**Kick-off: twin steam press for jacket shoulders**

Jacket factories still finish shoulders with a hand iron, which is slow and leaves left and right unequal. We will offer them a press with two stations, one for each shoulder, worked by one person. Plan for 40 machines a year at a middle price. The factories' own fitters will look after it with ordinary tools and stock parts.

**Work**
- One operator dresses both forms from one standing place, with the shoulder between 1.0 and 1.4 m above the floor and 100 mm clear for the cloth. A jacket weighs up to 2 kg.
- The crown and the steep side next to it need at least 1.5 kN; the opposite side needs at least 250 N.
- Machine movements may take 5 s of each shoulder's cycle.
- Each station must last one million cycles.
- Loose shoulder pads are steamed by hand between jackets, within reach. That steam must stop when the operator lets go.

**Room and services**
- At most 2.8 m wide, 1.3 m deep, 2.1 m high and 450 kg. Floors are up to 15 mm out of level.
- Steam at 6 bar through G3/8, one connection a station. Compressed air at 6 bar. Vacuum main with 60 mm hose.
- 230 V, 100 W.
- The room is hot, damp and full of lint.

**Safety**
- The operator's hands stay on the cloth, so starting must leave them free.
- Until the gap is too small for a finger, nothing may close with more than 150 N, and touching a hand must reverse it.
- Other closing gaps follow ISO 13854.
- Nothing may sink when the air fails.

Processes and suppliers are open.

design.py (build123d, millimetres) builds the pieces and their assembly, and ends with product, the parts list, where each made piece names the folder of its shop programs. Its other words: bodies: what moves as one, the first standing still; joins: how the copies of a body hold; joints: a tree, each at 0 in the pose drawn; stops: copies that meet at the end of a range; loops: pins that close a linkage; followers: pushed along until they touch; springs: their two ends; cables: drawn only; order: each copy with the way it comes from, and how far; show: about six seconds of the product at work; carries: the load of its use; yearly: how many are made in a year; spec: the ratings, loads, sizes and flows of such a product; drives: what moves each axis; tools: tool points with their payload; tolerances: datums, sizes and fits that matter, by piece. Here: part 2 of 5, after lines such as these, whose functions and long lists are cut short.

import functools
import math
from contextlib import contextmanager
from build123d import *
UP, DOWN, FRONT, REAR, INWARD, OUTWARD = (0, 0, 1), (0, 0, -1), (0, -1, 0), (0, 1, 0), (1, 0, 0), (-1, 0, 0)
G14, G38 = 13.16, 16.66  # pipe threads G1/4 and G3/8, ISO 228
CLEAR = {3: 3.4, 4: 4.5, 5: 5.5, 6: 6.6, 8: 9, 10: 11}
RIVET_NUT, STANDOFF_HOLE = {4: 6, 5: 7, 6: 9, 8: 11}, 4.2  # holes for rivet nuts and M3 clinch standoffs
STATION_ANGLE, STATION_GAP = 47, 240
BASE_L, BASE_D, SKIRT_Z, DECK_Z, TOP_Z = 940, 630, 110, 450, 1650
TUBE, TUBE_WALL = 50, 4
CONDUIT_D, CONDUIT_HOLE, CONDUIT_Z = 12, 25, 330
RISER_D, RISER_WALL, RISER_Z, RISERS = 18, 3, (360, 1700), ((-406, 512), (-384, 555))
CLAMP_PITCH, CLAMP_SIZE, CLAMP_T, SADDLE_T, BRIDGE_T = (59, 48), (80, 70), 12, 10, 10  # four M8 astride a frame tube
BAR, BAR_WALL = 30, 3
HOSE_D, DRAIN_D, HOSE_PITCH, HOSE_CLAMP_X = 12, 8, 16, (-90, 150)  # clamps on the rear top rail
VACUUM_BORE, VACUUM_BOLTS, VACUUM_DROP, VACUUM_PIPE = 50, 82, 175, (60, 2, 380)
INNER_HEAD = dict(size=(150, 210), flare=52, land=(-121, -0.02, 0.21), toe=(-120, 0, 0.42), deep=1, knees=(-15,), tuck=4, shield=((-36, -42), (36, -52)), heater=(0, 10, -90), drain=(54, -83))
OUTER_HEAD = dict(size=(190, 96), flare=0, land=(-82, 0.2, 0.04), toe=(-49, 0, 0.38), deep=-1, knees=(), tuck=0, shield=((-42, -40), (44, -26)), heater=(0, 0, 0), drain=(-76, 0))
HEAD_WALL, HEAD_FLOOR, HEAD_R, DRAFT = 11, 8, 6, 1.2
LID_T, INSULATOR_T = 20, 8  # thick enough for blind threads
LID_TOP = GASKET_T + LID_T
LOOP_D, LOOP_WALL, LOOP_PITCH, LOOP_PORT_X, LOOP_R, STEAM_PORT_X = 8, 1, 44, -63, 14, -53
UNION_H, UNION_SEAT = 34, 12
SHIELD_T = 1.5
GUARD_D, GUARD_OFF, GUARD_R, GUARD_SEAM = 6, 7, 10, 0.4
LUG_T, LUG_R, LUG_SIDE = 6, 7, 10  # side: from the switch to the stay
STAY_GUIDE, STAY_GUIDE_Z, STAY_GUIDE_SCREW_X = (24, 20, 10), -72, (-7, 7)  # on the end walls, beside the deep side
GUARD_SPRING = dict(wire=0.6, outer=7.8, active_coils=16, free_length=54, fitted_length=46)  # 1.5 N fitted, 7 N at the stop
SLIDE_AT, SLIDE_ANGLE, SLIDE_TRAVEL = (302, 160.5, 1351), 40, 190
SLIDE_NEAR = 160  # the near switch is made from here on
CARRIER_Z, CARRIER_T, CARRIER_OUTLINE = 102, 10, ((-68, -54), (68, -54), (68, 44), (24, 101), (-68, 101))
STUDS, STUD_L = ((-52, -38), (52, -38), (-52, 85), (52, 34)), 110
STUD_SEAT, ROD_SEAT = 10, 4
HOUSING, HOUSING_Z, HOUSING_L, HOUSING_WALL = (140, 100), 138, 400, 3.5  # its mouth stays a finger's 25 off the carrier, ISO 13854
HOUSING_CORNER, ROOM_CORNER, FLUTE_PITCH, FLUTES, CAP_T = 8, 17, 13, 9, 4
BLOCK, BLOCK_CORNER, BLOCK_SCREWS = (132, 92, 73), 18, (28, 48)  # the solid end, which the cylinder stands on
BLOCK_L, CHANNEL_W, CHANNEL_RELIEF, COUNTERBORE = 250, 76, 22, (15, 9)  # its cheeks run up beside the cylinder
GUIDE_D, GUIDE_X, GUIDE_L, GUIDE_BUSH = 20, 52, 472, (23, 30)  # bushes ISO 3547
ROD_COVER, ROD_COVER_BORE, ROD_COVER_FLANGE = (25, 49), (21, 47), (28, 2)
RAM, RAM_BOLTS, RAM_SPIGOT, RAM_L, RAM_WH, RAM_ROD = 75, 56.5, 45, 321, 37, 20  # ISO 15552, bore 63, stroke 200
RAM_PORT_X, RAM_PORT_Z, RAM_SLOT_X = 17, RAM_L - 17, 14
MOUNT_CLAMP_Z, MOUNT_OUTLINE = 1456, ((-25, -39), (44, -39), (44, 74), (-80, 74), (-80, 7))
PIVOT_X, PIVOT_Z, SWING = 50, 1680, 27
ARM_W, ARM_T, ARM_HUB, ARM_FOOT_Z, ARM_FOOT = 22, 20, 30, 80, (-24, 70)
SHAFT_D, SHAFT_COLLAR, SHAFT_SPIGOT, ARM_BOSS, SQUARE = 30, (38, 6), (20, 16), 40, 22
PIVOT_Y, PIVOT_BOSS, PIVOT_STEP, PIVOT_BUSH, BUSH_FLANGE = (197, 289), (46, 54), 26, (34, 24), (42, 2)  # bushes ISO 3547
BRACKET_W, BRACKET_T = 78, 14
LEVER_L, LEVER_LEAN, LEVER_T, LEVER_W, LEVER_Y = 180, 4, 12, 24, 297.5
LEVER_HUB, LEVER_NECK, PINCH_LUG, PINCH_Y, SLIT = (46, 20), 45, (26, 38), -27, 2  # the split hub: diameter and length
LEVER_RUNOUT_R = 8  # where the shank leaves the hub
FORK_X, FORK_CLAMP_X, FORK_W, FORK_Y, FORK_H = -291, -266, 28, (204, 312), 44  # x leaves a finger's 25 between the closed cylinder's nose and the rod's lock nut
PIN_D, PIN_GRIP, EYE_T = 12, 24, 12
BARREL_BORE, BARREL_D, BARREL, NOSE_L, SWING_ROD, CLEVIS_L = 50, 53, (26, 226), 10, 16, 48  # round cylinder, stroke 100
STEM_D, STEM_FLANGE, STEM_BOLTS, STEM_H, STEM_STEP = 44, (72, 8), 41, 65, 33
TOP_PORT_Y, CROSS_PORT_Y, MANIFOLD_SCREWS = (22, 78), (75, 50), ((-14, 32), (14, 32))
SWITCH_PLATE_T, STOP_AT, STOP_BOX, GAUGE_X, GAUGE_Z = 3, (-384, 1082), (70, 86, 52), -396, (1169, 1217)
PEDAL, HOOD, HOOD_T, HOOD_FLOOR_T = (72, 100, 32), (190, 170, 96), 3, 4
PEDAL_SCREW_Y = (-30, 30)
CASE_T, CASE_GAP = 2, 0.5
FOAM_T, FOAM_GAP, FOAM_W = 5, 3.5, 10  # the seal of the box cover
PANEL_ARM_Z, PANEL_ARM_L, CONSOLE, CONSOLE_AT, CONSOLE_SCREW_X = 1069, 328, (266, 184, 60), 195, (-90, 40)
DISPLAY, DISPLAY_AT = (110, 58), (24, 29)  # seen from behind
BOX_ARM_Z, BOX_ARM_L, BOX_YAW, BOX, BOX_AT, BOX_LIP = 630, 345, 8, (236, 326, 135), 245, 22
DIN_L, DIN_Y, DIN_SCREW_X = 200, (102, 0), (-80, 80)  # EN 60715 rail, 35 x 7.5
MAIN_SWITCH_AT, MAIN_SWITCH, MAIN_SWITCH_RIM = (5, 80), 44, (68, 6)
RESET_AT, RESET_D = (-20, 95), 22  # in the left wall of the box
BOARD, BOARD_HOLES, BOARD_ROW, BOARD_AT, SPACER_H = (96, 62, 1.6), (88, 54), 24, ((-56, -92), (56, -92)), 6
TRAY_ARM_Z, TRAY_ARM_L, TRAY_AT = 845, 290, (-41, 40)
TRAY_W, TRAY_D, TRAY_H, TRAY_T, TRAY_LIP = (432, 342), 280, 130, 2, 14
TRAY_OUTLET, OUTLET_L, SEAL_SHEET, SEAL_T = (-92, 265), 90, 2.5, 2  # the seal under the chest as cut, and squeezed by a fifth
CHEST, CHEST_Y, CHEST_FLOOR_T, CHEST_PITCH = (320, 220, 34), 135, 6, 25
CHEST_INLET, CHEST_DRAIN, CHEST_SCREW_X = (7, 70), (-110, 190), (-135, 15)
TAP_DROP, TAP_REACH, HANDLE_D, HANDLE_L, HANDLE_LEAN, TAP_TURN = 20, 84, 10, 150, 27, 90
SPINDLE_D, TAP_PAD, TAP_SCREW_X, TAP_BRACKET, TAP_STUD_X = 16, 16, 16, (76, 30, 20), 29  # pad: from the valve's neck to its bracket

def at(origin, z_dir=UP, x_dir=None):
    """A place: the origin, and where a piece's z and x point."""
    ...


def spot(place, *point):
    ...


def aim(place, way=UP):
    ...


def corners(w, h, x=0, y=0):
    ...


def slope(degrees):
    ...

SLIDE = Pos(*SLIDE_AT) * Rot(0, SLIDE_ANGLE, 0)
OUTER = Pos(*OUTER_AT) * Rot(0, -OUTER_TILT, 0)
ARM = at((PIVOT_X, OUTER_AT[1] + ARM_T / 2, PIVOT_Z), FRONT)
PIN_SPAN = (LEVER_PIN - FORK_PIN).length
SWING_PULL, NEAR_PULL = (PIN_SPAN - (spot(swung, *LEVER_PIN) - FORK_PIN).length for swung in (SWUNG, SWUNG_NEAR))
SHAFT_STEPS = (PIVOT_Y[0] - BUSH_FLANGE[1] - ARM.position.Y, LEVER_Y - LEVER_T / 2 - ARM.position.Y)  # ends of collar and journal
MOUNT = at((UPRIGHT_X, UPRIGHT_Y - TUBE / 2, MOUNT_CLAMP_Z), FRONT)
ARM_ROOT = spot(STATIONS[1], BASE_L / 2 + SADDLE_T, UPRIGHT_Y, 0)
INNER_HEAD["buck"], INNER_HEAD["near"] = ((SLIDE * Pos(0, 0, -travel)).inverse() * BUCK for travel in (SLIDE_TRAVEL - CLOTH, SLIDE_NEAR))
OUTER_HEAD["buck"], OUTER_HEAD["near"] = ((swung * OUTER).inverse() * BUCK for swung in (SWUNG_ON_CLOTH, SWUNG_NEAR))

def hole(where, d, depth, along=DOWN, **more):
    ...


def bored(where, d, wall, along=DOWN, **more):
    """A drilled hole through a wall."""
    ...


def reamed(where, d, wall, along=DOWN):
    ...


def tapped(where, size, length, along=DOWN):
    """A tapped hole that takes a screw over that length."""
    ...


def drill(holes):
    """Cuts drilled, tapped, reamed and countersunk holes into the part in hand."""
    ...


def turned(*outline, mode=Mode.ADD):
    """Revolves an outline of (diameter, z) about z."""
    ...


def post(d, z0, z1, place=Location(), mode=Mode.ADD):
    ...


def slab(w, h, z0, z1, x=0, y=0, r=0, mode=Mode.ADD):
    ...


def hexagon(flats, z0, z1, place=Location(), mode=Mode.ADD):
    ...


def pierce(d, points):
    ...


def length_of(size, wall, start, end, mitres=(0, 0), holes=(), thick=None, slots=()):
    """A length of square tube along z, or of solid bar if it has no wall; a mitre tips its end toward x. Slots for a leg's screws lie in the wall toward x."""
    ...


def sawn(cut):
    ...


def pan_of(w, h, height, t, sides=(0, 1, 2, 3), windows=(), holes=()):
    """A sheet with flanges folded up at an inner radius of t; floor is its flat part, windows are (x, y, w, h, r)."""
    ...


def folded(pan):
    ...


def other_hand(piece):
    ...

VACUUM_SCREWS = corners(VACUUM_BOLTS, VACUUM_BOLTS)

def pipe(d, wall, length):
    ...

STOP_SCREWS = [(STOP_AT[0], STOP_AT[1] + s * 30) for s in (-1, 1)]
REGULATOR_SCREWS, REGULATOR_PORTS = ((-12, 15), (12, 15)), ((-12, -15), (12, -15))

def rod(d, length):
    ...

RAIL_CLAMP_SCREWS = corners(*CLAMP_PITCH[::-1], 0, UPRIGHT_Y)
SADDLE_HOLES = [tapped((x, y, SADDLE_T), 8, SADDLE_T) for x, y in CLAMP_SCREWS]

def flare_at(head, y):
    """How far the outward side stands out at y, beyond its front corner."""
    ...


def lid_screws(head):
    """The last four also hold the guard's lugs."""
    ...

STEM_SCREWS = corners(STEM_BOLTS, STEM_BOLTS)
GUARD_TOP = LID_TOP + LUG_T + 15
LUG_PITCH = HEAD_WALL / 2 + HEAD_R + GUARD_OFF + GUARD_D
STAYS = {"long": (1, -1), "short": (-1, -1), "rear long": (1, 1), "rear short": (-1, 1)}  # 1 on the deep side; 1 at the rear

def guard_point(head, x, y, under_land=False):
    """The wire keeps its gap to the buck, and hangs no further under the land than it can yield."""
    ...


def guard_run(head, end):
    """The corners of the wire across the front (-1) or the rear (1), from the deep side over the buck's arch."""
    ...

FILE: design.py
def guard_path(head):
    """The ring starts and ends in the middle of its deep side, where it is butt welded."""
    front, rear = guard_run(head, -1), guard_run(head, 1)
    middle, half_seam = (front[0] + rear[0]) / 2, (rear[0] - front[0]).normalized() * GUARD_SEAM / 2
    return [middle - half_seam, *front, *(guard_point(head, front[-1].X - round(flare_at(head, y)), y) for y in head["knees"]), *rear[::-1], middle + half_seam]


def bent_wire(points):
    with BuildPart() as wire:
        with BuildLine() as path:
            FilletPolyline(*points, radius=GUARD_R)
        with BuildSketch(Plane(points[0], z_dir=points[1] - points[0])):
            Circle(GUARD_D / 2)
        sweep(path=path.wire())
    return wire.part


def make_inner_guard_left():
    return bent_wire(guard_path(INNER_HEAD))


def make_inner_guard_right():
    return other_hand(make_inner_guard_left())


def make_outer_guard_left():
    return bent_wire(guard_path(OUTER_HEAD))


def make_outer_guard_right():
    return other_hand(make_outer_guard_left())


def stay_screw(head, name):
    """The lid screw in a stay's corner."""
    side, end = STAYS[name]
    return next((x, y) for x, y in lid_screws(head)[-4:] if x * side * head["deep"] > 0 and y * end > 0)


def stay_foot(head, name):
    """A stay crosses the outside of the ring, and ends just under its middle."""
    side, end = STAYS[name]
    a, b = guard_run(head, end)[::side][:2]
    x = stay_screw(head, name)[0] - side * head["deep"] * LUG_SIDE
    return Vector(x, a.Y + end * GUARD_D, GUARD_TOP - math.ceil(GUARD_TOP + 1.5 - a.Z - (b.Z - a.Z) * (x - a.X) / (b.X - a.X)))


def guard_stay(head, name):
    return rod(GUARD_D, GUARD_TOP - stay_foot(head, name).Z)


def make_inner_long_stay():
    return guard_stay(INNER_HEAD, "long")


def make_inner_short_stay():
    return guard_stay(INNER_HEAD, "short")


def make_inner_rear_long_stay():
    return guard_stay(INNER_HEAD, "rear long")


def make_inner_rear_short_stay():
    return guard_stay(INNER_HEAD, "rear short")


def make_outer_long_stay():
    return guard_stay(OUTER_HEAD, "long")


def make_outer_short_stay():
    return guard_stay(OUTER_HEAD, "short")


def make_outer_rear_long_stay():
    return guard_stay(OUTER_HEAD, "rear long")


def make_outer_rear_short_stay():
    return guard_stay(OUTER_HEAD, "rear short")


def make_guard_spring():
    return pipe(GUARD_SPRING["outer"], GUARD_SPRING["wire"], GUARD_SPRING["fitted_length"])


LUG_HOLES = [tapped((0, LUG_PITCH, LUG_T), 6, LUG_T)]


def make_guard_lug():
    """Guides a stay, and keeps the lid's heat from the switch beside it."""
    with BuildPart() as lug:
        with BuildSketch():
            Polygon((0, 0), (0, LUG_PITCH), (-LUG_SIDE, LUG_PITCH), align=None)
            offset(amount=LUG_R)
            pierce(CLEAR[5], [(0, 0)])
            pierce(CLEAR[GUARD_D], [(-LUG_SIDE, LUG_PITCH)])
        extrude(amount=LUG_T)
        drill(LUG_HOLES)
    return lug.part


def stay_guide_holes(start):
    return [bored((x, start, STAY_GUIDE[2] / 2), CLEAR[4], STAY_GUIDE[1], REAR) for x in STAY_GUIDE_SCREW_X]


def stay_guide(start):
    """A saddle that is put over a long stay; y counts from the casting's wall."""
    (width, depth, height), stay = STAY_GUIDE, GUARD_OFF + GUARD_D - STAY_GUIDE_Z * slope(DRAFT)
    with BuildPart() as guide:
        with BuildSketch():
            with Locations((0, start)):
                Rectangle(width, depth - start, align=(Align.CENTER, Align.MIN))
            SlotCenterPoint((0, 0), (0, stay), CLEAR[GUARD_D], mode=Mode.SUBTRACT)
        extrude(amount=height)
        drill(stay_guide_holes(start))
    return guide.part


def make_front_stay_guide():
    return stay_guide(SHIELD_T)


def make_rear_stay_guide():
    return stay_guide(0)


# ---------------------------------------------------------------- Inner slide

def octagon(w, h, corner):
    x, y = w / 2, h / 2
    return [(x - corner, -y), (x, corner - y), (x, y - corner), (x - corner, y), (corner - x, y), (-x, y - corner), (-x, corner - y), (corner - x, -y)]


HOUSING_OUTLINE = octagon(*HOUSING, HOUSING_CORNER) + [((k - (FLUTES - 1) / 2) * FLUTE_PITCH + x, y - HOUSING[1] / 2) for k in range(FLUTES) for x, y in ((-4.5, 0), (-2.5, -3), (2.5, -3), (4.5, 0))]
HOUSING_ROOM = octagon(HOUSING[0] - 2 * HOUSING_WALL, HOUSING[1] - 2 * HOUSING_WALL, ROOM_CORNER)
HOUSING_Y = (BLOCK[1] - HOUSING[1]) / 2 + HOUSING_WALL  # the block lies against the rear wall
CAP_SCREWS = corners(HOUSING[0] - 16, HOUSING[1] - 16)
MOUNT_SCREWS = corners(*BLOCK_SCREWS, 0, BLOCK[2] / 2)
END_CAP, RAM_STROKE, BARREL_STROKE = 34, 200, 100
RAM_PISTON, BARREL_PISTON = RAM_L - 2 * END_CAP - RAM_STROKE, BARREL[1] - BARREL[0] - 2 * END_CAP - BARREL_STROKE
# Over the piston's magnet: near switch, open switch, interlock valve
SWITCH_SLOTS = [(s * RAM_SLOT_X, RAM_L - END_CAP - RAM_PISTON / 2 - travel) for s, travel in ((1, (SLIDE_NEAR + SLIDE_TRAVEL) / 2), (-1, 0), (1, 0))]
BARREL_SWITCH_Z = [BARREL[1] - END_CAP - BARREL_PISTON / 2 - travel for travel in ((NEAR_PULL + SWING_PULL) / 2, 0, 0)]
LEAD_HOLE_Z = BLOCK[2] + RAM_PORT_Z - 90
HOUSING_HOLES = [tapped((x, y, HOUSING_L), 4, 9) for x, y in CAP_SCREWS]
HOUSING_HOLES += [bored((x, HOUSING[1] / 2, z), CLEAR[8], HOUSING_WALL, FRONT) for x, z in MOUNT_SCREWS]
HOUSING_HOLES += [bored((x, HOUSING[1] / 2, z), CONDUIT_HOLE, HOUSING_WALL, FRONT) for x, z in ((-RAM_PORT_X, BLOCK[2] + RAM_PORT_Z), (RAM_PORT_X, BLOCK[2] + RAM_PORT_Z), (0, LEAD_HOLE_Z))]
HOUSING_HOLES += [bored((x, HOUSING[1] / 2, BLOCK[2] + z), 24, HOUSING_WALL, FRONT) for x, z in SWITCH_SLOTS]  # to set the switches


def make_drive_housing():
    with BuildPart() as housing:
        with BuildSketch():
            Polygon(*HOUSING_OUTLINE, align=None)
            Polygon(*HOUSING_ROOM, align=None, mode=Mode.SUBTRACT)
        extrude(amount=HOUSING_L)
        drill(HOUSING_HOLES)
    return housing.part


GUIDES = [(-GUIDE_X, 0), (GUIDE_X, 0)]
CAP_HOLES = [reamed((x, -HOUSING_Y, 0), ROD_COVER[0], CAP_T, UP) for x, _ in GUIDES]


def make_housing_cap():
    with BuildPart() as cap:
        with BuildSketch():
            RectangleRounded(HOUSING[0] + 2, HOUSING[1] + 6, HOUSING_CORNER)
            pierce(CLEAR[4], CAP_SCREWS)
        extrude(amount=CAP_T)
        drill(CAP_HOLES)
    return cap.part


RAM_SCREWS = corners(RAM_BOLTS, RAM_BOLTS)
SPIGOT_BORE = RAM_SPIGOT + 0.2
BLOCK_HOLES = [reamed((x, y, 0), GUIDE_BUSH[0], BLOCK_L, UP) for x, y in GUIDES] + [bored((x, y, 0), CLEAR[8], BLOCK[2], UP) for x, y in RAM_SCREWS]
BLOCK_SIDE_HOLES = [tapped((x, BLOCK[1] / 2, z), 8, 12, FRONT) for x, z in MOUNT_SCREWS]
PRESS, RUN, LEAD_IN = 0.06, 0.05, 0.5  # interference, running clearance, chamfer


def block_channel():
    """The cylinder's room, seen from the rear; its corners are relieved for the cutter."""
    with BuildSketch(Plane.XZ.offset(-BLOCK[1] / 2)) as channel:
        with Locations((0, BLOCK[2] + CHANNEL_RELIEF / 2)):
            SlotCenterToCenter(CHANNEL_W, CHANNEL_RELIEF)
            Rectangle(CHANNEL_W, BLOCK_L - BLOCK[2] + CHANNEL_RELIEF, align=(Align.CENTER, Align.MIN))
    return channel.sketch


def make_guide_block():
    """Carries the cylinder in its channel and each rod in two bushes 220 apart, inside the housing"""
    (width, depth, seat), channel = BLOCK, block_channel()
    with BuildPart() as block:
        with BuildSketch():
            Rectangle(width, depth)
            with Locations(corners(width, depth)):
                Rectangle(2 * BLOCK_CORNER, 2 * BLOCK_CORNER, mode=Mode.SUBTRACT)
        extrude(amount=BLOCK_L)
        extrude(channel, (depth + CHANNEL_W) / 2, FRONT, mode=Mode.SUBTRACT)
        post(SPIGOT_BORE, 0, seat, mode=Mode.SUBTRACT)
        for x, y in RAM_SCREWS:
            post(COUNTERBORE[0], 0, COUNTERBORE[1], Pos(x, y, 0), Mode.SUBTRACT)
        drill(BLOCK_HOLES + BLOCK_SIDE_HOLES)
        chamfer(block.edges().filter_by(GeomType.CIRCLE).group_by(Axis.Z)[-1], LEAD_IN)
    return block.part


def stepped(*steps):
    """The outline of a turned piece from (diameter, end z) steps that start at z = 0, with a chamfer on each outer corner."""
    outline, start = [], 0
    for k, (d, end) in enumerate(steps):
        before, after = (steps[j][0] if 0 <= j < len(steps) else 0 for j in (k - 1, k + 1))
        outline += [(d - 2 * LEAD_IN, start), (d, start + LEAD_IN)] if before < d - 2 * LEAD_IN else [(d, start)]
        outline += [(d, end - LEAD_IN), (d - 2 * LEAD_IN, end)] if after < d - 2 * LEAD_IN else [(d, end)]
        start = end
    return outline


def turned_piece(outline, bore=0):
    with BuildPart() as piece:
        length = outline[-1][1]
        mouths = [(bore + 2 * LEAD_IN, length), (bore, length - LEAD_IN), (bore, LEAD_IN), (bore + 2 * LEAD_IN, 0)]
        turned(*outline, *(mouths if bore else [(0, length), (0, 0)]))
    return piece.part


ROD_COVER_OUTLINE = stepped(ROD_COVER_FLANGE, (ROD_COVER[0] + PRESS, ROD_COVER_FLANGE[1] + CAP_T), (ROD_COVER[0] - 2, ROD_COVER[1]))
GUIDE_ROD_HOLES = [tapped((0, 0, 0), 10, 24, UP)]


def make_rod_cover():
    """Pressed into the cap from inside; it shuts the hole that a guide rod comes up through."""
    with BuildPart() as cover:
        turned((0, 0), *ROD_COVER_OUTLINE, (0, ROD_COVER[1]))
        post(ROD_COVER_BORE[0], 0, ROD_COVER_BORE[1], mode=Mode.SUBTRACT)
    return cover.part


def make_guide_bush():
    return turned_piece(stepped(GUIDE_BUSH), GUIDE_D + RUN)


def make_guide_rod():
    with BuildPart() as guide:
        post(GUIDE_D - RUN, 0, GUIDE_L)
        chamfer(guide.edges().filter_by(GeomType.CIRCLE), LEAD_IN)
        drill(GUIDE_ROD_HOLES)
    return guide.part


@functools.cache
def make_carrier_plate_left():
    with BuildPart() as plate:
        with BuildSketch() as plan:
            Polygon(*CARRIER_OUTLINE, align=None)
            fillet(plan.vertices(), 5)
            pierce(17, [(0, 0)])
            pierce(CLEAR[10], GUIDES)
            pierce(CLEAR[10] + 1, STUDS)
        extrude(amount=CARRIER_T)
        for x, y in GUIDES:  # seats that set the rods' pitch and hold them square
            post(GUIDE_D, CARRIER_T - ROD_SEAT, CARRIER_T, Pos(x, y, 0), Mode.SUBTRACT)
        chamfer([edge for edge in plate.edges().filter_by(GeomType.CIRCLE).group_by(Axis.Z)[-1] if math.isclose(edge.radius, GUIDE_D / 2)], LEAD_IN)
    return plate.part


def make_carrier_plate_right():
    return other_hand(make_carrier_plate_left())


MOUNT_SEATS = [spot(MOUNT.inverse() * SLIDE, x, 0, HOUSING_Z + z) for x, z in MOUNT_SCREWS]
MOUNT_HOLES = SADDLE_HOLES + [bored((p.X, p.Y, 0), CLEAR[8], SADDLE_T, UP, countersink=17.92) for p in MOUNT_SEATS]


@functools.cache
def make_drive_mount_left():
    with BuildPart() as plate:
        with BuildSketch() as plan:
            Polygon(*MOUNT_OUTLINE, align=None)
            fillet(plan.vertices(), 6)
        extrude(amount=SADDLE_T)
        drill(MOUNT_HOLES)
    return plate.part


def make_drive_mount_right():
    return other_hand(make_drive_mount_left())


# ---------------------------------------------------------------- Outer swing

AXLE_H = PIVOT_Z - TOP_Z
BRACKET_HOLES = [tapped((x, y, 0), 8, BRACKET_T, UP) for x, y in RAIL_CLAMP_SCREWS]
PIVOT_BORE = [reamed((0, PIVOT_Y[0], AXLE_H), PIVOT_BUSH[0], PIVOT_Y[1] - PIVOT_Y[0], REAR)]
FORK_BORE = [reamed((FORK_X - FORK_CLAMP_X, LEVER_Y + PIN_GRIP / 2, AXLE_H), PIN_D, PIN_GRIP, FRONT)]
FORK_GAP = EYE_T + 0.4


def make_pivot_block():
    length, middle = PIVOT_Y[1] - PIVOT_Y[0], sum(PIVOT_Y) / 2
    with BuildPart() as block:
        slab(BRACKET_W, length, 0, PIVOT_STEP, y=middle)
        slab(PIVOT_BOSS[0], length, PIVOT_STEP, PIVOT_BOSS[1], y=middle)
        drill(BRACKET_HOLES + PIVOT_BORE)
    return block.part


@functools.cache
def make_cylinder_fork_left():
    with BuildPart() as fork:
        slab(BRACKET_W, FORK_Y[1] - FORK_Y[0], 0, BRACKET_T, y=sum(FORK_Y) / 2)
        slab(FORK_W, PIN_GRIP, BRACKET_T, FORK_H, FORK_X - FORK_CLAMP_X, LEVER_Y)
        slab(BRACKET_W, FORK_GAP, BRACKET_T, FORK_H, y=LEVER_Y, mode=Mode.SUBTRACT)
        drill(BRACKET_HOLES + FORK_BORE)
    return fork.part


def make_cylinder_fork_right():
    return other_hand(make_cylinder_fork_left())


def make_pivot_bush():
    return turned_piece(stepped(BUSH_FLANGE, (PIVOT_BUSH[0], BUSH_FLANGE[1] + PIVOT_BUSH[1])), SHAFT_D + RUN)


def diamond(flats):
    """A square that stands on its corner."""
    r = flats / math.sqrt(2)
    return [(r, 0), (0, r), (-r, 0), (0, -r)]


SQUARE_L = LEVER_HUB[1] + 1
SHAFT_L = SHAFT_SPIGOT[1] + SHAFT_STEPS[1] + SQUARE_L
COLLAR_END = SHAFT_SPIGOT[1] + SHAFT_STEPS[0]
SHAFT_OUTLINE = stepped((SHAFT_SPIGOT[0] - 0.1, SHAFT_SPIGOT[1]), (SHAFT_D, COLLAR_END - SHAFT_COLLAR[1]), (SHAFT_COLLAR[0], COLLAR_END), (SHAFT_D - RUN, SHAFT_L))


def make_pivot_shaft():
    """Welded into the arm. 188 N m give 66 MPa on the flats of the square, and 85 MPa of shear in it."""
    with BuildPart() as shaft:
        turned((0, 0), *SHAFT_OUTLINE, (0, SHAFT_L))
        with BuildSketch(Plane.XY.offset(SHAFT_L - SQUARE_L)):
            Circle(SHAFT_D)
            Polygon(*diamond(SQUARE - RUN), align=None, mode=Mode.SUBTRACT)
        extrude(amount=SQUARE_L, mode=Mode.SUBTRACT)
    return shaft.part


LEVER_HOLES = [reamed((0, LEVER_L, 0), PIN_D, LEVER_HUB[1], UP), hole((PINCH_LUG[0] / 2, PINCH_Y, LEVER_HUB[1] / 2), CLEAR[8], PINCH_LUG[0] / 2, OUTWARD),
               tapped((-PINCH_LUG[0] / 2, PINCH_Y, LEVER_HUB[1] / 2), 8, PINCH_LUG[0] / 2, INWARD)]


def lever_outline():
    with BuildSketch() as side:
        with Locations((0, LEVER_L / 2)):
            SlotCenterToCenter(LEVER_L, LEVER_W, rotation=90)
        Circle(LEVER_HUB[0] / 2)
        fillet([v for v in side.vertices() if 5 < v.Y < LEVER_NECK], 30)
        RectangleRounded(*PINCH_LUG, 3, align=(Align.CENTER, Align.MAX))
    return side.sketch


def make_lever():
    """Its hub is slit through a corner of the square, so that the pinch screw draws it onto all four flats."""
    outline = lever_outline()
    with BuildPart() as lever:
        with BuildSketch():
            add(outline)
            Polygon(*diamond(SQUARE), align=None, mode=Mode.SUBTRACT)
        extrude(amount=LEVER_HUB[1])
        drill(LEVER_HOLES)
        slab(SLIT, PINCH_LUG[1], 0, LEVER_HUB[1], y=-PINCH_LUG[1] / 2, mode=Mode.SUBTRACT)
        with BuildSketch(Plane.YZ):
            with Locations((LEVER_NECK, LEVER_T)):
                RectangleRounded(LEVER_L, LEVER_HUB[1], LEVER_RUNOUT_R, align=Align.MIN)
        extrude(amount=LEVER_HUB[0] / 2, both=True, mode=Mode.SUBTRACT)
    return lever.part


ARM_SEAT = ARM * Rot(0, 0, -LEVER_LEAN)
ARM_TOE, ARM_KNEE, ARM_EYE = (Vector(p.X, p.Y) for p in (spot(ARM_SEAT.inverse() * OUTER, x, 0, ARM_FOOT_Z) for x in (*ARM_FOOT, 0)))
JACK_SCREWS, JACK_L = ((-14, 0), (14, 0)), 30  # they bear on the stem's step, and set and hold the head's tilt
ARM_HOLES = [bored((ARM_EYE.X, ARM_EYE.Y, ARM_T), 10.2, ARM_T), bored((0, 0, ARM_T), SHAFT_SPIGOT[0], ARM_T)]
ARM_HOLES += [tapped(spot(ARM_SEAT.inverse() * OUTER, x, y, ARM_FOOT_Z + (ARM_W + 1) / 2), 8, ARM_W + 1, aim(ARM_SEAT.inverse() * OUTER, DOWN)) for x, y in JACK_SCREWS]


def make_swing_arm():
    lean = math.degrees(math.atan2(ARM_KNEE.Y, ARM_KNEE.X))
    with BuildPart() as arm:
        with BuildSketch():
            with Locations(Rot(0, 0, lean)):
                Polygon((-24, -ARM_HUB / 2), (ARM_KNEE.length, -ARM_W / 2), (ARM_KNEE.length, ARM_W / 2), (-24, ARM_HUB / 2), align=None)
            SlotCenterPoint((ARM_TOE + ARM_KNEE) / 2, ARM_KNEE, ARM_W + 1)
            Circle(ARM_BOSS / 2)
        extrude(amount=ARM_T)
        drill(ARM_HOLES)
    return arm.part


STEM_OUTLINE = stepped(STEM_FLANGE, (STEM_D, STEM_H))
STEM_Z = LID_TOP + INSULATOR_T
STEM_HOLES = [bored((x, y, 0), CLEAR[6], STEM_FLANGE[1], UP) for x, y in STEM_SCREWS] + [tapped((0, ARM_T / 2, ARM_FOOT_Z - STEM_Z), 10, (STEM_D - ARM_T) / 2, REAR)]


def make_head_stem():
    """The arm is clamped against its cheek by the screw that the head tilts about."""
    with BuildPart() as stem:
        turned((0, 0), *STEM_OUTLINE, (0, STEM_H))
        slab(STEM_D + 2, STEM_D, STEM_STEP, STEM_H, y=(ARM_T - STEM_D) / 2, mode=Mode.SUBTRACT)
        drill(STEM_HOLES)
    return stem.part


def make_stem_insulator():
    with BuildPart() as disc:
        with BuildSketch():
            Circle(STEM_FLANGE[0] / 2)
            pierce(CLEAR[6], STEM_SCREWS)
        extrude(amount=INSULATOR_T)
    return disc.part


PIN_HEAD, PIN_GROOVE = (18, 3), (9, 1.15, 27.5)  # groove for DIN 6799 9: diameter, width, start
PIN_OUTLINE = stepped(PIN_HEAD, (PIN_D - RUN, 31))


def make_pin():
    d, width, start = PIN_GROOVE
    with BuildPart() as pin:
        turned((0, 0), *PIN_OUTLINE, (0, PIN_OUTLINE[-1][1]))
        turned((d, start), (PIN_D, start), (PIN_D, start + width), (d, start + width), mode=Mode.SUBTRACT)
    return pin.part


# ---------------------------------------------------------------- Controls, pad steamer and pedal hoods

TRAY_ARM_SCREWS = [TRAY_AT[0] + x - ARM_ROOT.X for x in CHEST_SCREW_X]
CHEST_SCREWS = [(x, ARM_ROOT.Y - TRAY_AT[1]) for x in CHEST_SCREW_X]
CONSOLE_ARM = length_of(BAR, 0, 0, PANEL_ARM_L, (-STATION_ANGLE, 0), [bored((0, BAR / 2, CONSOLE_AT - x), CLEAR[6], BAR, FRONT) for x in CONSOLE_SCREW_X])
TRAY_ARM = length_of(BAR, 0, 0, TRAY_ARM_L, (-STATION_ANGLE, 0), [bored((0, BAR / 2, z), 7, BAR, FRONT) for z in TRAY_ARM_SCREWS])
BOX_ARM = length_of(BAR, 0, 0, BOX_ARM_L, (-STATION_ANGLE - BOX_YAW, 0), [tapped((-BAR / 2, 0, BOX_AT - x), 6, 8, INWARD) for x in DIN_SCREW_X])


def make_console_arm():
    return sawn(CONSOLE_ARM)


def make_tray_arm():
    return sawn(TRAY_ARM)


def make_box_arm():
    return sawn(BOX_ARM)


LAP = 2 * (CASE_T + CASE_GAP)
CONSOLE_LIP, CONSOLE_GLAND, CONSOLE_SCREW_Y = 20, (45, -55), (-55, 55)  # the back of the console
KEYPAD_TAILS = ((81, 28), (-60, -28), (81, -60))  # slots under the foils for their flat leads
BOX_SCREW_Z = BOX[2] + CASE_T + FOAM_GAP - 15
BOX_SCREW_Y = (-120, 0, 120)
BOX_GLANDS = [at((x, -BOX[1] / 2, 45), FRONT) for x in (-75, 5)] + [at((BOX[0] / 2, y, 90), INWARD) for y in (78, 40)]
RESET_PORT = at((-BOX[0] / 2, *RESET_AT), OUTWARD)


def case_screws(width, ys, z):
    return [at((s * width / 2, y, z), (s, 0, 0)) for s in (-1, 1) for y in ys]


CONSOLE_PAN = pan_of(*CONSOLE, CASE_T, windows=[(*DISPLAY_AT, DISPLAY[0] + 1, DISPLAY[1] + 1, 1)] + [(-x, y, 28, 4, 1) for x, y in KEYPAD_TAILS],
                     holes=[bored((-x, -CONSOLE[1] / 2, CONSOLE[2] / 2), CLEAR[6], CASE_T, REAR) for x in CONSOLE_SCREW_X]
                     + [bored(s.position, CLEAR[4], CASE_T, aim(s, DOWN)) for s in case_screws(CONSOLE[0], CONSOLE_SCREW_Y, CONSOLE[2] - 12)])
CONSOLE_BACK_PAN = pan_of(CONSOLE[0] - LAP, CONSOLE[1] + 2 * CASE_T - 1, CONSOLE_LIP, CASE_T, sides=(1, 3), windows=[(*CONSOLE_GLAND, 25.4, 25.4, 12.7)],
                          holes=[bored(s.position, RIVET_NUT[4], CASE_T, aim(s, DOWN)) for s in case_screws(CONSOLE[0] - LAP, CONSOLE_SCREW_Y, 12)]) | dict(ear=0)
BOX_PAN = pan_of(*BOX, CASE_T, windows=[(x, y, CLEAR[6], CLEAR[6], CLEAR[6] / 2) for x in DIN_SCREW_X for y in DIN_Y],
                 holes=[bored((x, y, 0), STANDOFF_HOLE, CASE_T, UP) for board in BOARD_AT for x, y in corners(*BOARD_HOLES, *board)]
                 + [bored(g.position, 25, CASE_T, aim(g, DOWN)) for g in BOX_GLANDS] + [bored(RESET_PORT.position, RESET_D + 0.5, CASE_T, INWARD)]
                 + [bored(s.position, RIVET_NUT[4], CASE_T, aim(s, DOWN)) for s in case_screws(BOX[0], BOX_SCREW_Y, BOX_SCREW_Z)])
COVER_PAN = pan_of(BOX[0] + LAP, BOX[1] + LAP, BOX_LIP, CASE_T, windows=[(-MAIN_SWITCH_AT[0], MAIN_SWITCH_AT[1], MAIN_SWITCH + 1, MAIN_SWITCH + 1, 1)],
                   holes=[bored(s.position, CLEAR[4], CASE_T, aim(s, DOWN)) for s in case_screws(BOX[0] + LAP, BOX_SCREW_Y, 15)])


def make_console_case():
    return folded(CONSOLE_PAN)


def make_console_back():
    return folded(CONSOLE_BACK_PAN)


CONSOLE_BAR = (240, BAR, 8)
CONSOLE_BAR_HOLES = [tapped((x, 0, CONSOLE_BAR[2]), 6, CONSOLE_BAR[2]) for x in CONSOLE_SCREW_X]


def make_console_bar():
    """Clamps the console's floor to its arm over the whole width."""
    with BuildPart() as bar:
        slab(*CONSOLE_BAR[:2], 0, CONSOLE_BAR[2], r=3)
        drill(CONSOLE_BAR_HOLES)
    return bar.part


def make_cover_seal():
    with BuildPart() as seal:
        slab(*BOX[:2], 0, FOAM_T, r=3)
        slab(BOX[0] - 2 * FOAM_W, BOX[1] - 2 * FOAM_W, 0, FOAM_T, r=3, mode=Mode.SUBTRACT)
    return seal.part


def make_electrical_box():
    return folded(BOX_PAN)


def make_box_cover():
    return folded(COVER_PAN)


def make_valve_board():
    """Five transistor outputs with flyback diodes, for the valves of one station"""
    with BuildPart() as board:
        with BuildSketch():
            Rectangle(*BOARD[:2])
            pierce(3.2, corners(*BOARD_HOLES))
        extrude(amount=BOARD[2])
    return board.part


CHEST_Z = TRAY_T + SEAL_T
TAP_STUDS = [(CHEST_INLET[0] + s * TAP_STUD_X, CHEST_INLET[1] - TAP_PAD - TAP_BRACKET[2] / 2) for s in (-1, 1)]
UNDER_CHEST = [(p, 10) for p in CHEST_SCREWS + TAP_STUDS] + [(CHEST_INLET, 26), (CHEST_DRAIN, 26)]  # holes in the tray and in the seal
TRAY_PAN = dict(floor=[(-TRAY_W[0] / 2, 0), (TRAY_W[0] / 2, 0), (TRAY_W[1] / 2, TRAY_D), (-TRAY_W[1] / 2, TRAY_D)], height=TRAY_H, t=TRAY_T, sides=(0, 1, 2, 3), lips={0: TRAY_LIP},
                ear=1, relief=TRAY_T, holes=[], windows=[(x, y, d, d, d / 2) for (x, y), d in UNDER_CHEST + [(TRAY_OUTLET, 13.5)]])
CHEST_VENTS = [(i * CHEST_PITCH, j * CHEST_PITCH) for i in range(-5, 6) for j in range(-3, 4)]
CHEST_PAN = pan_of(*CHEST, TRAY_T, windows=[(x, y, 4, 4, 2) for x, y in CHEST_VENTS if math.dist((x, CHEST_Y - y), CHEST_INLET) > CHEST_PITCH])  # blind over the inlet's jet
CHEST_HOLES = [tapped((x, y, CHEST_FLOOR_T), G14, CHEST_FLOOR_T) for x, y in (CHEST_INLET, CHEST_DRAIN)]


def make_steamer_tray():
    return folded(TRAY_PAN)


def make_steam_plate():
    return folded(CHEST_PAN)


def make_chest_floor():
    with BuildPart() as floor:
        slab(CHEST[0] + 10, CHEST[1] + 10, 0, CHEST_FLOOR_T, y=CHEST_Y, r=4)
        drill(CHEST_HOLES)
    return floor.part


def make_chest_seal():
    """Shuts the tray's holes under the chest."""
    with BuildPart() as seal:
        with BuildSketch():
            with Locations((0, CHEST_Y)):
                RectangleRounded(*CHEST[:2], 4)
            for point, d in UNDER_CHEST:
                pierce(d, [point])
        extrude(amount=SEAL_SHEET)
    return seal.part


TAP_Y = CHEST_Z - TAP_DROP
TAP_SCREWS = [(s * TAP_SCREW_X, TAP_Y) for s in (-1, 1)]
TAP_BRACKET_HOLES = [bored((0, TAP_Y, TAP_BRACKET[2]), SPINDLE_D + 0.25, TAP_BRACKET[2])] + [bored((x, y, TAP_BRACKET[2]), CLEAR[5], TAP_BRACKET[2]) for x, y in TAP_SCREWS]
TAP_BRACKET_HOLES += [bored((s * TAP_STUD_X, 0, TAP_BRACKET[2] / 2), 7, TAP_BRACKET[1], FRONT) for s in (-1, 1)]


def make_valve_bracket():
    """Holds the hand valve by its pad and bears its spindle, so that the lever puts no load on the valve's neck"""
    width, height, thickness = TAP_BRACKET
    with BuildPart() as bracket:
        slab(width, height, 0, thickness, y=-height / 2)
        drill(TAP_BRACKET_HOLES)
    return bracket.part


def make_steam_handle():
    return rod(HANDLE_D, HANDLE_L)


HOOD_PAN = pan_of(*HOOD, HOOD_T, sides=(1, 3)) | dict(ear=0)
HOOD_FLOOR_HOLES = [bored((0, y, 0), CLEAR[4], HOOD_FLOOR_T, UP, countersink=8.96) for y in PEDAL_SCREW_Y]


def make_pedal_hood():
    return folded(HOOD_PAN)


def make_hood_floor():
    with BuildPart() as floor:
        slab(HOOD[0] + 8, HOOD[1] + 20, 0, HOOD_FLOOR_T, y=15, r=4)
        drill(HOOD_FLOOR_HOLES)
    return floor.part


# ---------------------------------------------------------------- Standard parts

CAP_HEADS = {3: (5.5, 2.5), 4: (7, 3), 5: (8.5, 4), 6: (10, 5), 8: (13, 6), 10: (16, 8)}  # ISO 4762: head, key
BUTTON_HEADS = {4: (7.6, 2.2, 2.5), 5: (9.5, 2.75, 3), 6: (10.5, 3.3, 4)}  # ISO 7380: head, height, key
NUTS = {6: (10, 5.2), 10: (16, 8.4), 12: (18, 6), G14: (17, 5), 16: (24, 8), 22: (27, 5), 25: (30, 5)}  # flats, height; from M12 thin, fine pitch

WASHERS, STRIKER = {6: (6.4, 12, 1.6), 8: (8.4, 16, 1.6)}, (6.4, 24, 1.5)  # ISO 7089: bore, diameter, thickness


def cap_screw(d, length):
    head, key = CAP_HEADS[d]
    with BuildPart() as screw:
        turned((0, -length), (d, -length), (d, 0), (head, 0), (head, 0.9 * d), (head - 0.2 * d, d), (0, d))
        hexagon(key, 0.45 * d, d, mode=Mode.SUBTRACT)
    return screw.part


def button_screw(d, length):
    head, height, key = BUTTON_HEADS[d]
    with BuildPart() as screw:
        turned((0, -length), (d, -length), (d, 0), (head, 0), (head, 0.15 * height), (0.9 * head, 0.4 * height), (0.45 * head, height), (0, height))
        hexagon(key, 0.3 * height, height, mode=Mode.SUBTRACT)
    return screw.part


def sunk_screw(d, length):
    with BuildPart() as screw:
        turned((0, -length), (d, -length), (d, -0.62 * d), (2.24 * d, 0), (0, 0))
        hexagon(0.625 * d, -0.4 * d, 0, mode=Mode.SUBTRACT)
    return screw.part


def nut(d):
    with BuildPart() as piece:
        hexagon(NUTS[d][0], 0, NUTS[d][1])
        post(d, 0, NUTS[d][1], mode=Mode.SUBTRACT)
    return piece.part


def make_stud():
    with BuildPart() as stud:
        post(10, -STUD_L, 0)
    return stud.part


def washer(bore, d, thickness):
    return pipe(d, (d - bore) / 2, thickness)


def make_standoff():
    return pipe(STANDOFF_HOLE, (STANDOFF_HOLE - 3) / 2, CASE_T + SPACER_H)


RIVET_NECK, EARTH_L, CHEST_STUD_L = {d: (CASE_T if d == 4 else TUBE_WALL) + 2 for d in RIVET_NUT}, 16, 45


def rivet_nut(d):
    """In a tube its head is flush; on a case it fills the gap under the cover."""
    shank, neck = RIVET_NUT[d], RIVET_NECK[d]
    head = [(d + 0.6, CASE_GAP), (shank + 2, CASE_GAP), (shank + 2, 0), (shank, 0)] if d == 4 else [(d + 0.6, 0), (shank + 1, 0), (shank, -0.5)]
    with BuildPart() as piece:
        turned(*head, (shank, -neck - d), (d, -neck - d), (d, -neck), (d + 0.6, -neck))
    return piece.part


def make_weld_nut():
    with BuildPart() as piece:
        hexagon(11, 0, 5)
        post(6, 0, 5, mode=Mode.SUBTRACT)
    return piece.part


def weld_stud(length):
    with BuildPart() as stud:
        post(7.5, 0, 1)
        post(6, 1, length)
    return stud.part


def make_jack_screw():
    with BuildPart() as screw:
        turned((0, -JACK_L), (6.8, -JACK_L), (8, 0.6 - JACK_L), (8, 0), (0, 0))
        hexagon(4, -5, 0, mode=Mode.SUBTRACT)
    return screw.part


def make_e_clip():
    with BuildPart() as clip:
        turned((9, 0), (18.5, 0), (18.5, 1.1), (9, 1.1))
        slab(10, 7.6, 0, 1.1, x=5, mode=Mode.SUBTRACT)
    return clip.part


def make_thumb_screw():
    with BuildPart() as screw:
        turned((0, -16), (6, -16), (6, 0), (12, 0), (12, 10), (24, 10), (24, 15), (0, 15))
    return screw.part


# ---------------------------------------------------------------- Bought units

BARREL_PORT_Z, BARREL_SLOT_Y, BARREL_RAIL_TURN = (42, 210), BARREL_D / 2 + 3.5, 20
COUPLING_L = 52


def make_profile_cylinder():
    with BuildPart() as ram:
        slab(RAM - 2, RAM - 2, 0, RAM_L, r=10)
        for x, y in corners(2 * RAM_SLOT_X, RAM - 7):
            slab(5, 5, END_CAP, RAM_L - END_CAP, x, y, mode=Mode.SUBTRACT)
        for z in (0, RAM_L - END_CAP):
            slab(RAM, RAM, z, z + END_CAP, r=8)
        post(RAM_SPIGOT, -26, RAM_L + 4)
        post(63, END_CAP, RAM_L - END_CAP, mode=Mode.SUBTRACT)
        post(RAM_ROD + 0.1, -26, END_CAP, mode=Mode.SUBTRACT)
        for x, y in RAM_SCREWS:
            post(8, 0, 18, Pos(x, y, 0), Mode.SUBTRACT)
        for s in (-1, 1):
            post(G38, -12, 0, at((s * RAM_PORT_X, RAM / 2, RAM_PORT_Z), REAR), Mode.SUBTRACT)
    return ram.part


def make_profile_piston():
    top = RAM_L - END_CAP
    with BuildPart() as piston:
        turned((0, -RAM_WH - 32), (16, -RAM_WH - 32), (16, -RAM_WH), (RAM_ROD, -RAM_WH), (RAM_ROD, top - RAM_PISTON), (62.9, top - RAM_PISTON), (62.9, top), (0, top))
    return piston.part


def make_rod_coupling():
    with BuildPart() as coupling:
        turned((0, -22), (16, -22), (16, 0), (27, 0), (27, 8), (40, 8), (40, 42), (27, 42), (27, COUPLING_L), (16, COUPLING_L), (16, 26), (0, 26))
    return coupling.part


def make_round_cylinder():
    start, end = BARREL
    with BuildPart() as cylinder:
        turned((0, start), (BARREL_D - 6, start), (BARREL_D + 2, start + 4), (BARREL_D + 2, start + 32), (BARREL_D, start + 32), (BARREL_D, end - 32),
               (BARREL_D + 2, end - 32), (BARREL_D + 2, end - 3), (BARREL_D - 4, end), (30, end), (30, end + NOSE_L), (0, end + NOSE_L))
        with BuildSketch(Plane.XY.offset(start + END_CAP)):
            with PolarLocations(BARREL_SLOT_Y, 2, 90 - BARREL_RAIL_TURN, 2 * BARREL_RAIL_TURN, endpoint=True):
                with Locations((-1.5, 0)):
                    Rectangle(8, 9)
                Rectangle(5, 5, mode=Mode.SUBTRACT)
        extrude(amount=end - start - 2 * END_CAP)
        slab(24, EYE_T, 0, start)
        post(24, -EYE_T / 2, EYE_T / 2, at((0, 0, 0), REAR))
        post(PIN_D, -EYE_T, EYE_T, at((0, 0, 0), REAR), Mode.SUBTRACT)
        post(BARREL_BORE, start + END_CAP, end - END_CAP, mode=Mode.SUBTRACT)
        post(SWING_ROD + 0.1, end - END_CAP, end + NOSE_L, mode=Mode.SUBTRACT)
        for z in BARREL_PORT_Z:
            post(22, 0, BARREL_D / 2 + 2, at((0, 0, z), REAR))
            post(G14, 13, BARREL_D / 2 + 2, at((0, 0, z), REAR), Mode.SUBTRACT)
    return cylinder.part


def make_round_piston():
    """With the head open it lies on the front cap, which is the arm's stop."""
    front, tip = BARREL[1] - END_CAP, PIN_SPAN - CLEVIS_L + 18
    with BuildPart() as piston:
        turned((0, front - BARREL_PISTON), (BARREL_BORE - 0.1, front - BARREL_PISTON), (BARREL_BORE - 0.1, front), (SWING_ROD, front), (SWING_ROD, tip - 26), (12, tip - 26), (12, tip), (0, tip))
    return piston.part


def make_rod_clevis():
    """DIN 71752 G12 x 24."""
    with BuildPart() as clevis:
        slab(PIN_GRIP, PIN_GRIP, -30, 14, r=2)
        post(20, -CLEVIS_L, -30)
        slab(PIN_GRIP, FORK_GAP, -24, 14, mode=Mode.SUBTRACT)
        post(12, -CLEVIS_L, -24, mode=Mode.SUBTRACT)
        post(PIN_D, -PIN_GRIP, PIN_GRIP, at((0, 0, 0), REAR), Mode.SUBTRACT)
    return clevis.part


AIR_ELBOW_OUT = at((0, 26, 22), REAR)


def air_elbow(thread, body):
    """A banjo: its outlet stands still while the hexagon on top is tightened."""
    with BuildPart() as elbow:
        turned((0, -8), (thread, -8), (thread, 0), (body, 0), (body, 32), (0, 32))
        hexagon(body - 5, 32, 38)
        post(14, -26, 0, AIR_ELBOW_OUT)
        post(6, -8, 22, mode=Mode.SUBTRACT)
        post(8, -28, 0, AIR_ELBOW_OUT, Mode.SUBTRACT)
    return elbow.part


def make_slot_switch():
    with BuildPart() as switch:
        slab(5, 5, -14, 14)
    return switch.part


INTERLOCK_PORTS = [at((0, 26, z), REAR) for z in (-4, 4)]


def make_interlock_valve():
    """The piston's magnet opens it, with no current."""
    with BuildPart() as valve:
        slab(5, 5, -8, 8)
        slab(14, 23.5, -8, 8, y=14.25, r=1)
        for port in INTERLOCK_PORTS:
            post(4, -8, 0, port, Mode.SUBTRACT)
    return valve.part


GUARD_SWITCH, GUARD_SWITCH_THREAD = (8, 14), 9


def make_guard_switch():
    with BuildPart() as switch:
        hexagon(GUARD_SWITCH[0], -GUARD_SWITCH[1], 0)
        post(6, 0, GUARD_SWITCH_THREAD)
        post(3, GUARD_SWITCH_THREAD, LUG_T + NUTS[6][1])
    return switch.part


BUNDLE, HOSE_CLAMP_H = (HOSE_D, HOSE_D, HOSE_D, DRAIN_D), 26  # to a head: heating steam, its return, face steam, drain
CLAMP_LANES = [s * (HOSE_D + k * HOSE_PITCH) for s, k in ((-1, 1), (-1, 0), (1, 0), (1, 1))]
TIE_LANES = [k * HOSE_D for k in (1.5, -0.5, 0.5, -1.5)]
AIR_D, CLIP_LANES, CLIP_H = 8, [9 * k for k in (-1.5, -0.5, 0.5, 1.5)], 7


def make_hose_clamp():
    with BuildPart() as clamp:
        slab(20, 2 * CLAMP_LANES[-1] + 20, 0, HOSE_CLAMP_H, r=3)
        post(CLEAR[6], 0, HOSE_CLAMP_H, mode=Mode.SUBTRACT)
        for d, y in zip(BUNDLE, CLAMP_LANES):
            post(d, -10, 10, at((0, y, HOSE_CLAMP_H / 2), INWARD), Mode.SUBTRACT)
    return clamp.part


def make_hose_tie():
    with BuildPart() as tie:
        with BuildSketch():
            SlotCenterToCenter(3 * HOSE_D, HOSE_D + 2)
            for d, x in zip(BUNDLE, TIE_LANES):
                pierce(d - 1, [(x, 0)])
        extrude(amount=6, both=True)
    return tie.part


def make_tube_clip():
    with BuildPart() as clip:
        slab(38, 20, 0, CLIP_H + 3, r=1)
        for x in CLIP_LANES:
            post(AIR_D, -10, 10, at((x, 0, CLIP_H), REAR), Mode.SUBTRACT)
    return clip.part


def spigot():
    """The G1/4 male end and hexagon that every steam fitting starts with."""
    post(G14, -9, 0)
    hexagon(17, 0, 7)


def make_steam_union():
    with BuildPart() as union:
        spigot()
        post(14, 7, UNION_H)
        hexagon(17, 10, 22)
        post(LOOP_D, -9, UNION_SEAT, mode=Mode.SUBTRACT)
        post(6, UNION_SEAT, UNION_H, mode=Mode.SUBTRACT)
    return union.part


RETURN_ORIFICE = 1  # one for each heating loop and drain, so that steam can't take the short way and leave a head full of water
STEAMER_ORIFICE = 1.5  # 5 kg/h from 6 bar, which leave the steam plate at under 3 m/s


def orifice_union(bore):
    plain = make_steam_union()
    with BuildPart() as union:
        add(plain)
        turned((bore, UNION_SEAT), (7, UNION_SEAT), (7, UNION_SEAT + 2), (bore, UNION_SEAT + 2))
    return union.part


def make_plug():
    with BuildPart() as plug:
        spigot()
    return plug.part


NIPPLE_L, VALVE_OUT, COIL_Z = 64, at((0, 34, 20), REAR), (34, 78)


def make_nipple():
    with BuildPart() as nipple:
        spigot()
        post(17, 7, NIPPLE_L)
        post(8, -9, NIPPLE_L, mode=Mode.SUBTRACT)
        post(G14, NIPPLE_L - 11, NIPPLE_L, mode=Mode.SUBTRACT)
    return nipple.part


def make_steam_valve():
    with BuildPart() as valve:
        spigot()
        slab(26, 34, 7, COIL_Z[0], r=6)
        hexagon(10, *COIL_Z)
        hexagon(14, COIL_Z[1], COIL_Z[1] + 6)
        post(16, -20, 0, VALVE_OUT)
        post(8, -9, 24, mode=Mode.SUBTRACT)
        post(6, -34, 0, VALVE_OUT, Mode.SUBTRACT)
    return valve.part


def make_valve_coil():
    with BuildPart() as coil:
        slab(30, 38, *COIL_Z, r=7)
        hexagon(10, *COIL_Z, mode=Mode.SUBTRACT)
    return coil.part


RISER_ELBOW_OUT = at((0, 40, 14), REAR)


def make_riser_elbow():
    """Cutting ring and nut ISO 8434-1 L18."""
    with BuildPart() as elbow:
        hexagon(32, -16, 0)
        turned((0, 0), (24, 0), (24, 22), (16, 27), (0, 27))
        post(18, -40, 0, RISER_ELBOW_OUT)
        post(RISER_D, -16, 0, mode=Mode.SUBTRACT)
        post(12, 0, 19, mode=Mode.SUBTRACT)
        post(9, -40, 0, RISER_ELBOW_OUT, Mode.SUBTRACT)
    return elbow.part


INLET_L, TRAP_L = 105, 110


def make_steam_inlet():
    """Stop valve with strainer; the works' steam comes in by its G3/8 socket."""
    with BuildPart() as inlet:
        spigot()
        turned((0, 7), (17, 7), (17, 45), (30, 50), (30, 85), (22, 90), (22, INLET_L), (0, INLET_L))
        post(12, 0, 34, at((0, 0, 68), FRONT))
        post(44, 34, 42, at((0, 0, 68), FRONT))
        post(8, -9, INLET_L, mode=Mode.SUBTRACT)
        post(G38, INLET_L - 12, INLET_L, mode=Mode.SUBTRACT)
    return inlet.part


def make_steam_trap():
    with BuildPart() as trap:
        spigot()
        turned((0, 7), (17, 7), (17, 26), (22, 30), (22, 88), (16, 92), (16, TRAP_L), (0, TRAP_L))
        hexagon(22, 52, 66)
        post(6, -9, TRAP_L, mode=Mode.SUBTRACT)
    return trap.part


def make_drain_cock():
    with BuildPart() as cock:
        post(G14, -CHEST_FLOOR_T, 0)
        hexagon(17, 0, 7)
        turned((0, 7), (17, 7), (17, 50), (22, 54), (22, 88), (14, 92), (14, TRAP_L), (0, TRAP_L))
        post(8, 0, 22, at((0, 0, 72), INWARD))
        slab(6, 10, 54, 90, x=25, r=2)
        post(8, -CHEST_FLOOR_T, TRAP_L, mode=Mode.SUBTRACT)
    return cock.part


def make_tray_outlet():
    with BuildPart() as outlet:
        turned((8, -OUTLET_L), (11, -OUTLET_L), (11, -12), (G14, -12), (G14, 0), (20, 0), (19, 0.8), (8, 0.8))
    return outlet.part


VACUUM_STUB = 92
VACUUM_OUT = at((0, VACUUM_STUB, -VACUUM_DROP), REAR)
VACUUM_TAPS = [Pos(0, 52, -VACUUM_DROP) * Rot(0, lean, 0) * Pos(0, 0, 48) for lean in (-30, 30)]  # on the side of the main, so they always suck


def make_vacuum_valve():
    with BuildPart() as valve:
        slab(VACUUM_BOLTS + 16, VACUUM_BOLTS + 16, -9, 0, r=8)
        post(78, -VACUUM_DROP - 40, -9)
        post(68, -VACUUM_STUB, 0, VACUUM_OUT)
        for tap in VACUUM_TAPS:
            post(12, -18, 0, tap)
            post(5, -24, 0, tap, Mode.SUBTRACT)
        slab(56, 56, -VACUUM_DROP - 90, -VACUUM_DROP - 40, r=6)
        post(VACUUM_BORE + 10, -VACUUM_DROP - 32, 0, mode=Mode.SUBTRACT)
        post(VACUUM_PIPE[0] - 2 * VACUUM_PIPE[1], -VACUUM_STUB, 0, VACUUM_OUT, Mode.SUBTRACT)
        post(VACUUM_PIPE[0], -28, 0, VACUUM_OUT, Mode.SUBTRACT)
        drill([bored((x, y, 0), CLEAR[6], 9) for x, y in VACUUM_SCREWS])
    return valve.part


def foot_threads():
    for x, y in MANIFOLD_SCREWS:
        post(6, 0, 15, Pos(x, y, 0), Mode.SUBTRACT)


def make_air_unit():
    """Lockable shut-off, filter-regulator, pressure switch and dump valve on a foot."""
    with BuildPart() as unit:
        slab(50, 30, 0, 100, y=32, r=3)
        slab(50, 170, 100, 145, y=85, r=4)
        post(38, 20, 100, Pos(0, 85, 0))
        post(34, 145, 185, Pos(0, 85, 0))
        post(30, 145, 165, Pos(0, 145, 0))
        foot_threads()
    return unit.part


JUNCTION_SOCKETS, JUNCTION_H = [(x, y) for x in (-14, 14) for y in (10, 60, 110)], 55


def make_junction_box():
    with BuildPart() as box:
        slab(60, 150, 0, 35, y=60, r=5)
        for x, y in JUNCTION_SOCKETS:
            post(14, 35, JUNCTION_H, Pos(x, y, 0))
        foot_threads()
    return box.part


def make_valve_terminal():
    with BuildPart() as terminal:
        slab(66, 130, 0, 34, y=65, r=3)
        for y in (8, 22, 36, 50):
            slab(90, 13, 34, 72, y=y, r=2)
        slab(60, 56, 34, 62, y=98, r=3)
        foot_threads()
    return terminal.part


def make_regulator():
    with BuildPart() as regulator:
        slab(42, 44, 0, 36, r=4)
        turned((0, 36), (42, 36), (42, 56), (35, 56), (35, 55), (37, 55), (37, 53), (0, 53))
        post(20, -30, 0)
        for x, y in REGULATOR_PORTS:
            post(10, -12, 0, Pos(x, y, 0))
        for x, y in REGULATOR_SCREWS:
            post(4, 0, 10, Pos(x, y, 0), Mode.SUBTRACT)
    return regulator.part


def make_gauge_dial():
    with BuildPart() as dial:
        post(37, 53, 55)
        with BuildSketch(Plane.XY.offset(55)):
            with PolarLocations(15, 11, -45, 270, endpoint=True):
                Rectangle(4, 0.8)
        extrude(amount=-0.4, mode=Mode.SUBTRACT)
        with BuildSketch(Plane.XY.offset(55)):
            Polygon((-3, -2), (0, -3.5), (7, 12), align=None)
        extrude(amount=0.6)
    return dial.part


def make_stop_box():
    with BuildPart() as box:
        slab(*STOP_BOX[:2], 0, STOP_BOX[2], r=5)
        fillet(box.edges().group_by(Axis.Z)[-1], 2)
        post(16, 0, 14, at((0, -STOP_BOX[1] / 2, 24), FRONT))
        for x, y in corners(STOP_BOX[0] - 14, STOP_BOX[1] - 14):
            post(7, STOP_BOX[2] - 4, STOP_BOX[2], Pos(x, y, 0), Mode.SUBTRACT)
        for _, z in STOP_SCREWS:
            post(4, 0, 10, Pos(0, z - STOP_AT[1], 0), Mode.SUBTRACT)
    return box.part


def make_stop_button():
    with BuildPart() as button:
        turned((0, 0), (28, 0), (28, 14), (44, 16), (44, 24), (36, 29), (18, 32), (0, 32))
    return button.part


def make_pedal():
    width, length, height = PEDAL
    with BuildPart() as pedal:
        with BuildSketch(Plane.YZ):
            Polygon((-length / 2, 0), (length / 2, 0), (length / 2, height), (-length / 2, height - 12), align=None)
        extrude(amount=width / 2, both=True)
        fillet(pedal.edges().filter_by(Axis.Z), 6)
        with BuildSketch(Plane.XY.offset(9)):
            Rectangle(width, length)
            RectangleRounded(width - 4, length - 4, 4, mode=Mode.SUBTRACT)
        extrude(amount=3, mode=Mode.SUBTRACT)
        for y in PEDAL_SCREW_Y:
            post(4, 0, 9, Pos(0, y, 0), Mode.SUBTRACT)
    return pedal.part


TAP_SPINDLE, TAP_IN = at((0, TAP_PAD, TAP_DROP), REAR), at((36, 0, TAP_DROP), INWARD)
TAP_HUB, TAP_THREADS = TAP_REACH - TAP_PAD, [TAP_SPINDLE * Pos(s * TAP_SCREW_X, 0, 0) for s in (-1, 1)]


def make_hand_valve():
    with BuildPart() as valve:
        post(G14, -6, 0)
        hexagon(17, 0, 7)
        slab(2 * TAP_SCREW_X + 12, 2 * TAP_PAD, 7, TAP_DROP + 14, r=2)
        post(20, -24, 0, TAP_IN)
        post(8, -6, TAP_DROP + 4, mode=Mode.SUBTRACT)
        post(6, -36, 0, TAP_IN, Mode.SUBTRACT)
        post(G14, -11, 0, TAP_IN, Mode.SUBTRACT)
        post(SPINDLE_D + 0.1, -10, 0, TAP_SPINDLE, Mode.SUBTRACT)
        post(SPINDLE_D + 4.1, -10, -6.9, TAP_SPINDLE, Mode.SUBTRACT)
        for thread in TAP_THREADS:
            post(5, -11.5, 0, thread, Mode.SUBTRACT)
    return valve.part


def make_valve_spindle():
    with BuildPart() as spindle:
        post(SPINDLE_D, -10, TAP_HUB + 9)
        post(SPINDLE_D + 4, -10, -7)
        post(HANDLE_D, -4, SPINDLE_D / 2, at((0, 0, TAP_HUB), REAR), Mode.SUBTRACT)
    return spindle.part


def make_knob():
    with BuildPart() as knob:
        with BuildSketch(Plane.XZ):
            with BuildLine():
                Polyline((0, 58), (0, 18), (HANDLE_D / 2, 18), (HANDLE_D / 2, 0), (8, 0), (14, 44))
                RadiusArc((14, 44), (0, 58), -14)
            make_face()
        revolve(axis=Axis.Z)
    return knob.part


def make_display():
    """Graphic display with the keypads' interface; clips hold it in its window."""
    with BuildPart() as display:
        slab(DISPLAY[0] + 6, DISPLAY[1] + 6, 0, 1.5, r=2)
        slab(*DISPLAY, -26, 0, r=1)
        slab(DISPLAY[0] + 2.6, 20, -CASE_T - 3, -CASE_T)
    return display.part


def keypad(foils, keys):
    """Foils and raised keys, each as (x, y, width, height) on the console's face."""
    with BuildPart() as pad:
        for fields, height in ((foils, 0.5), (keys, 2.5)):
            with BuildSketch():
                for x, y, w, h in fields:
                    with Locations((x, y)):
                        Rectangle(w, h)
            extrude(amount=height)
    return pad.part


def make_number_keypad():
    return keypad([(81, 28, 66, 80)], [(57 + 16 * i, -4 + 16 * j, 12, 12) for i in range(4) for j in range(5)])
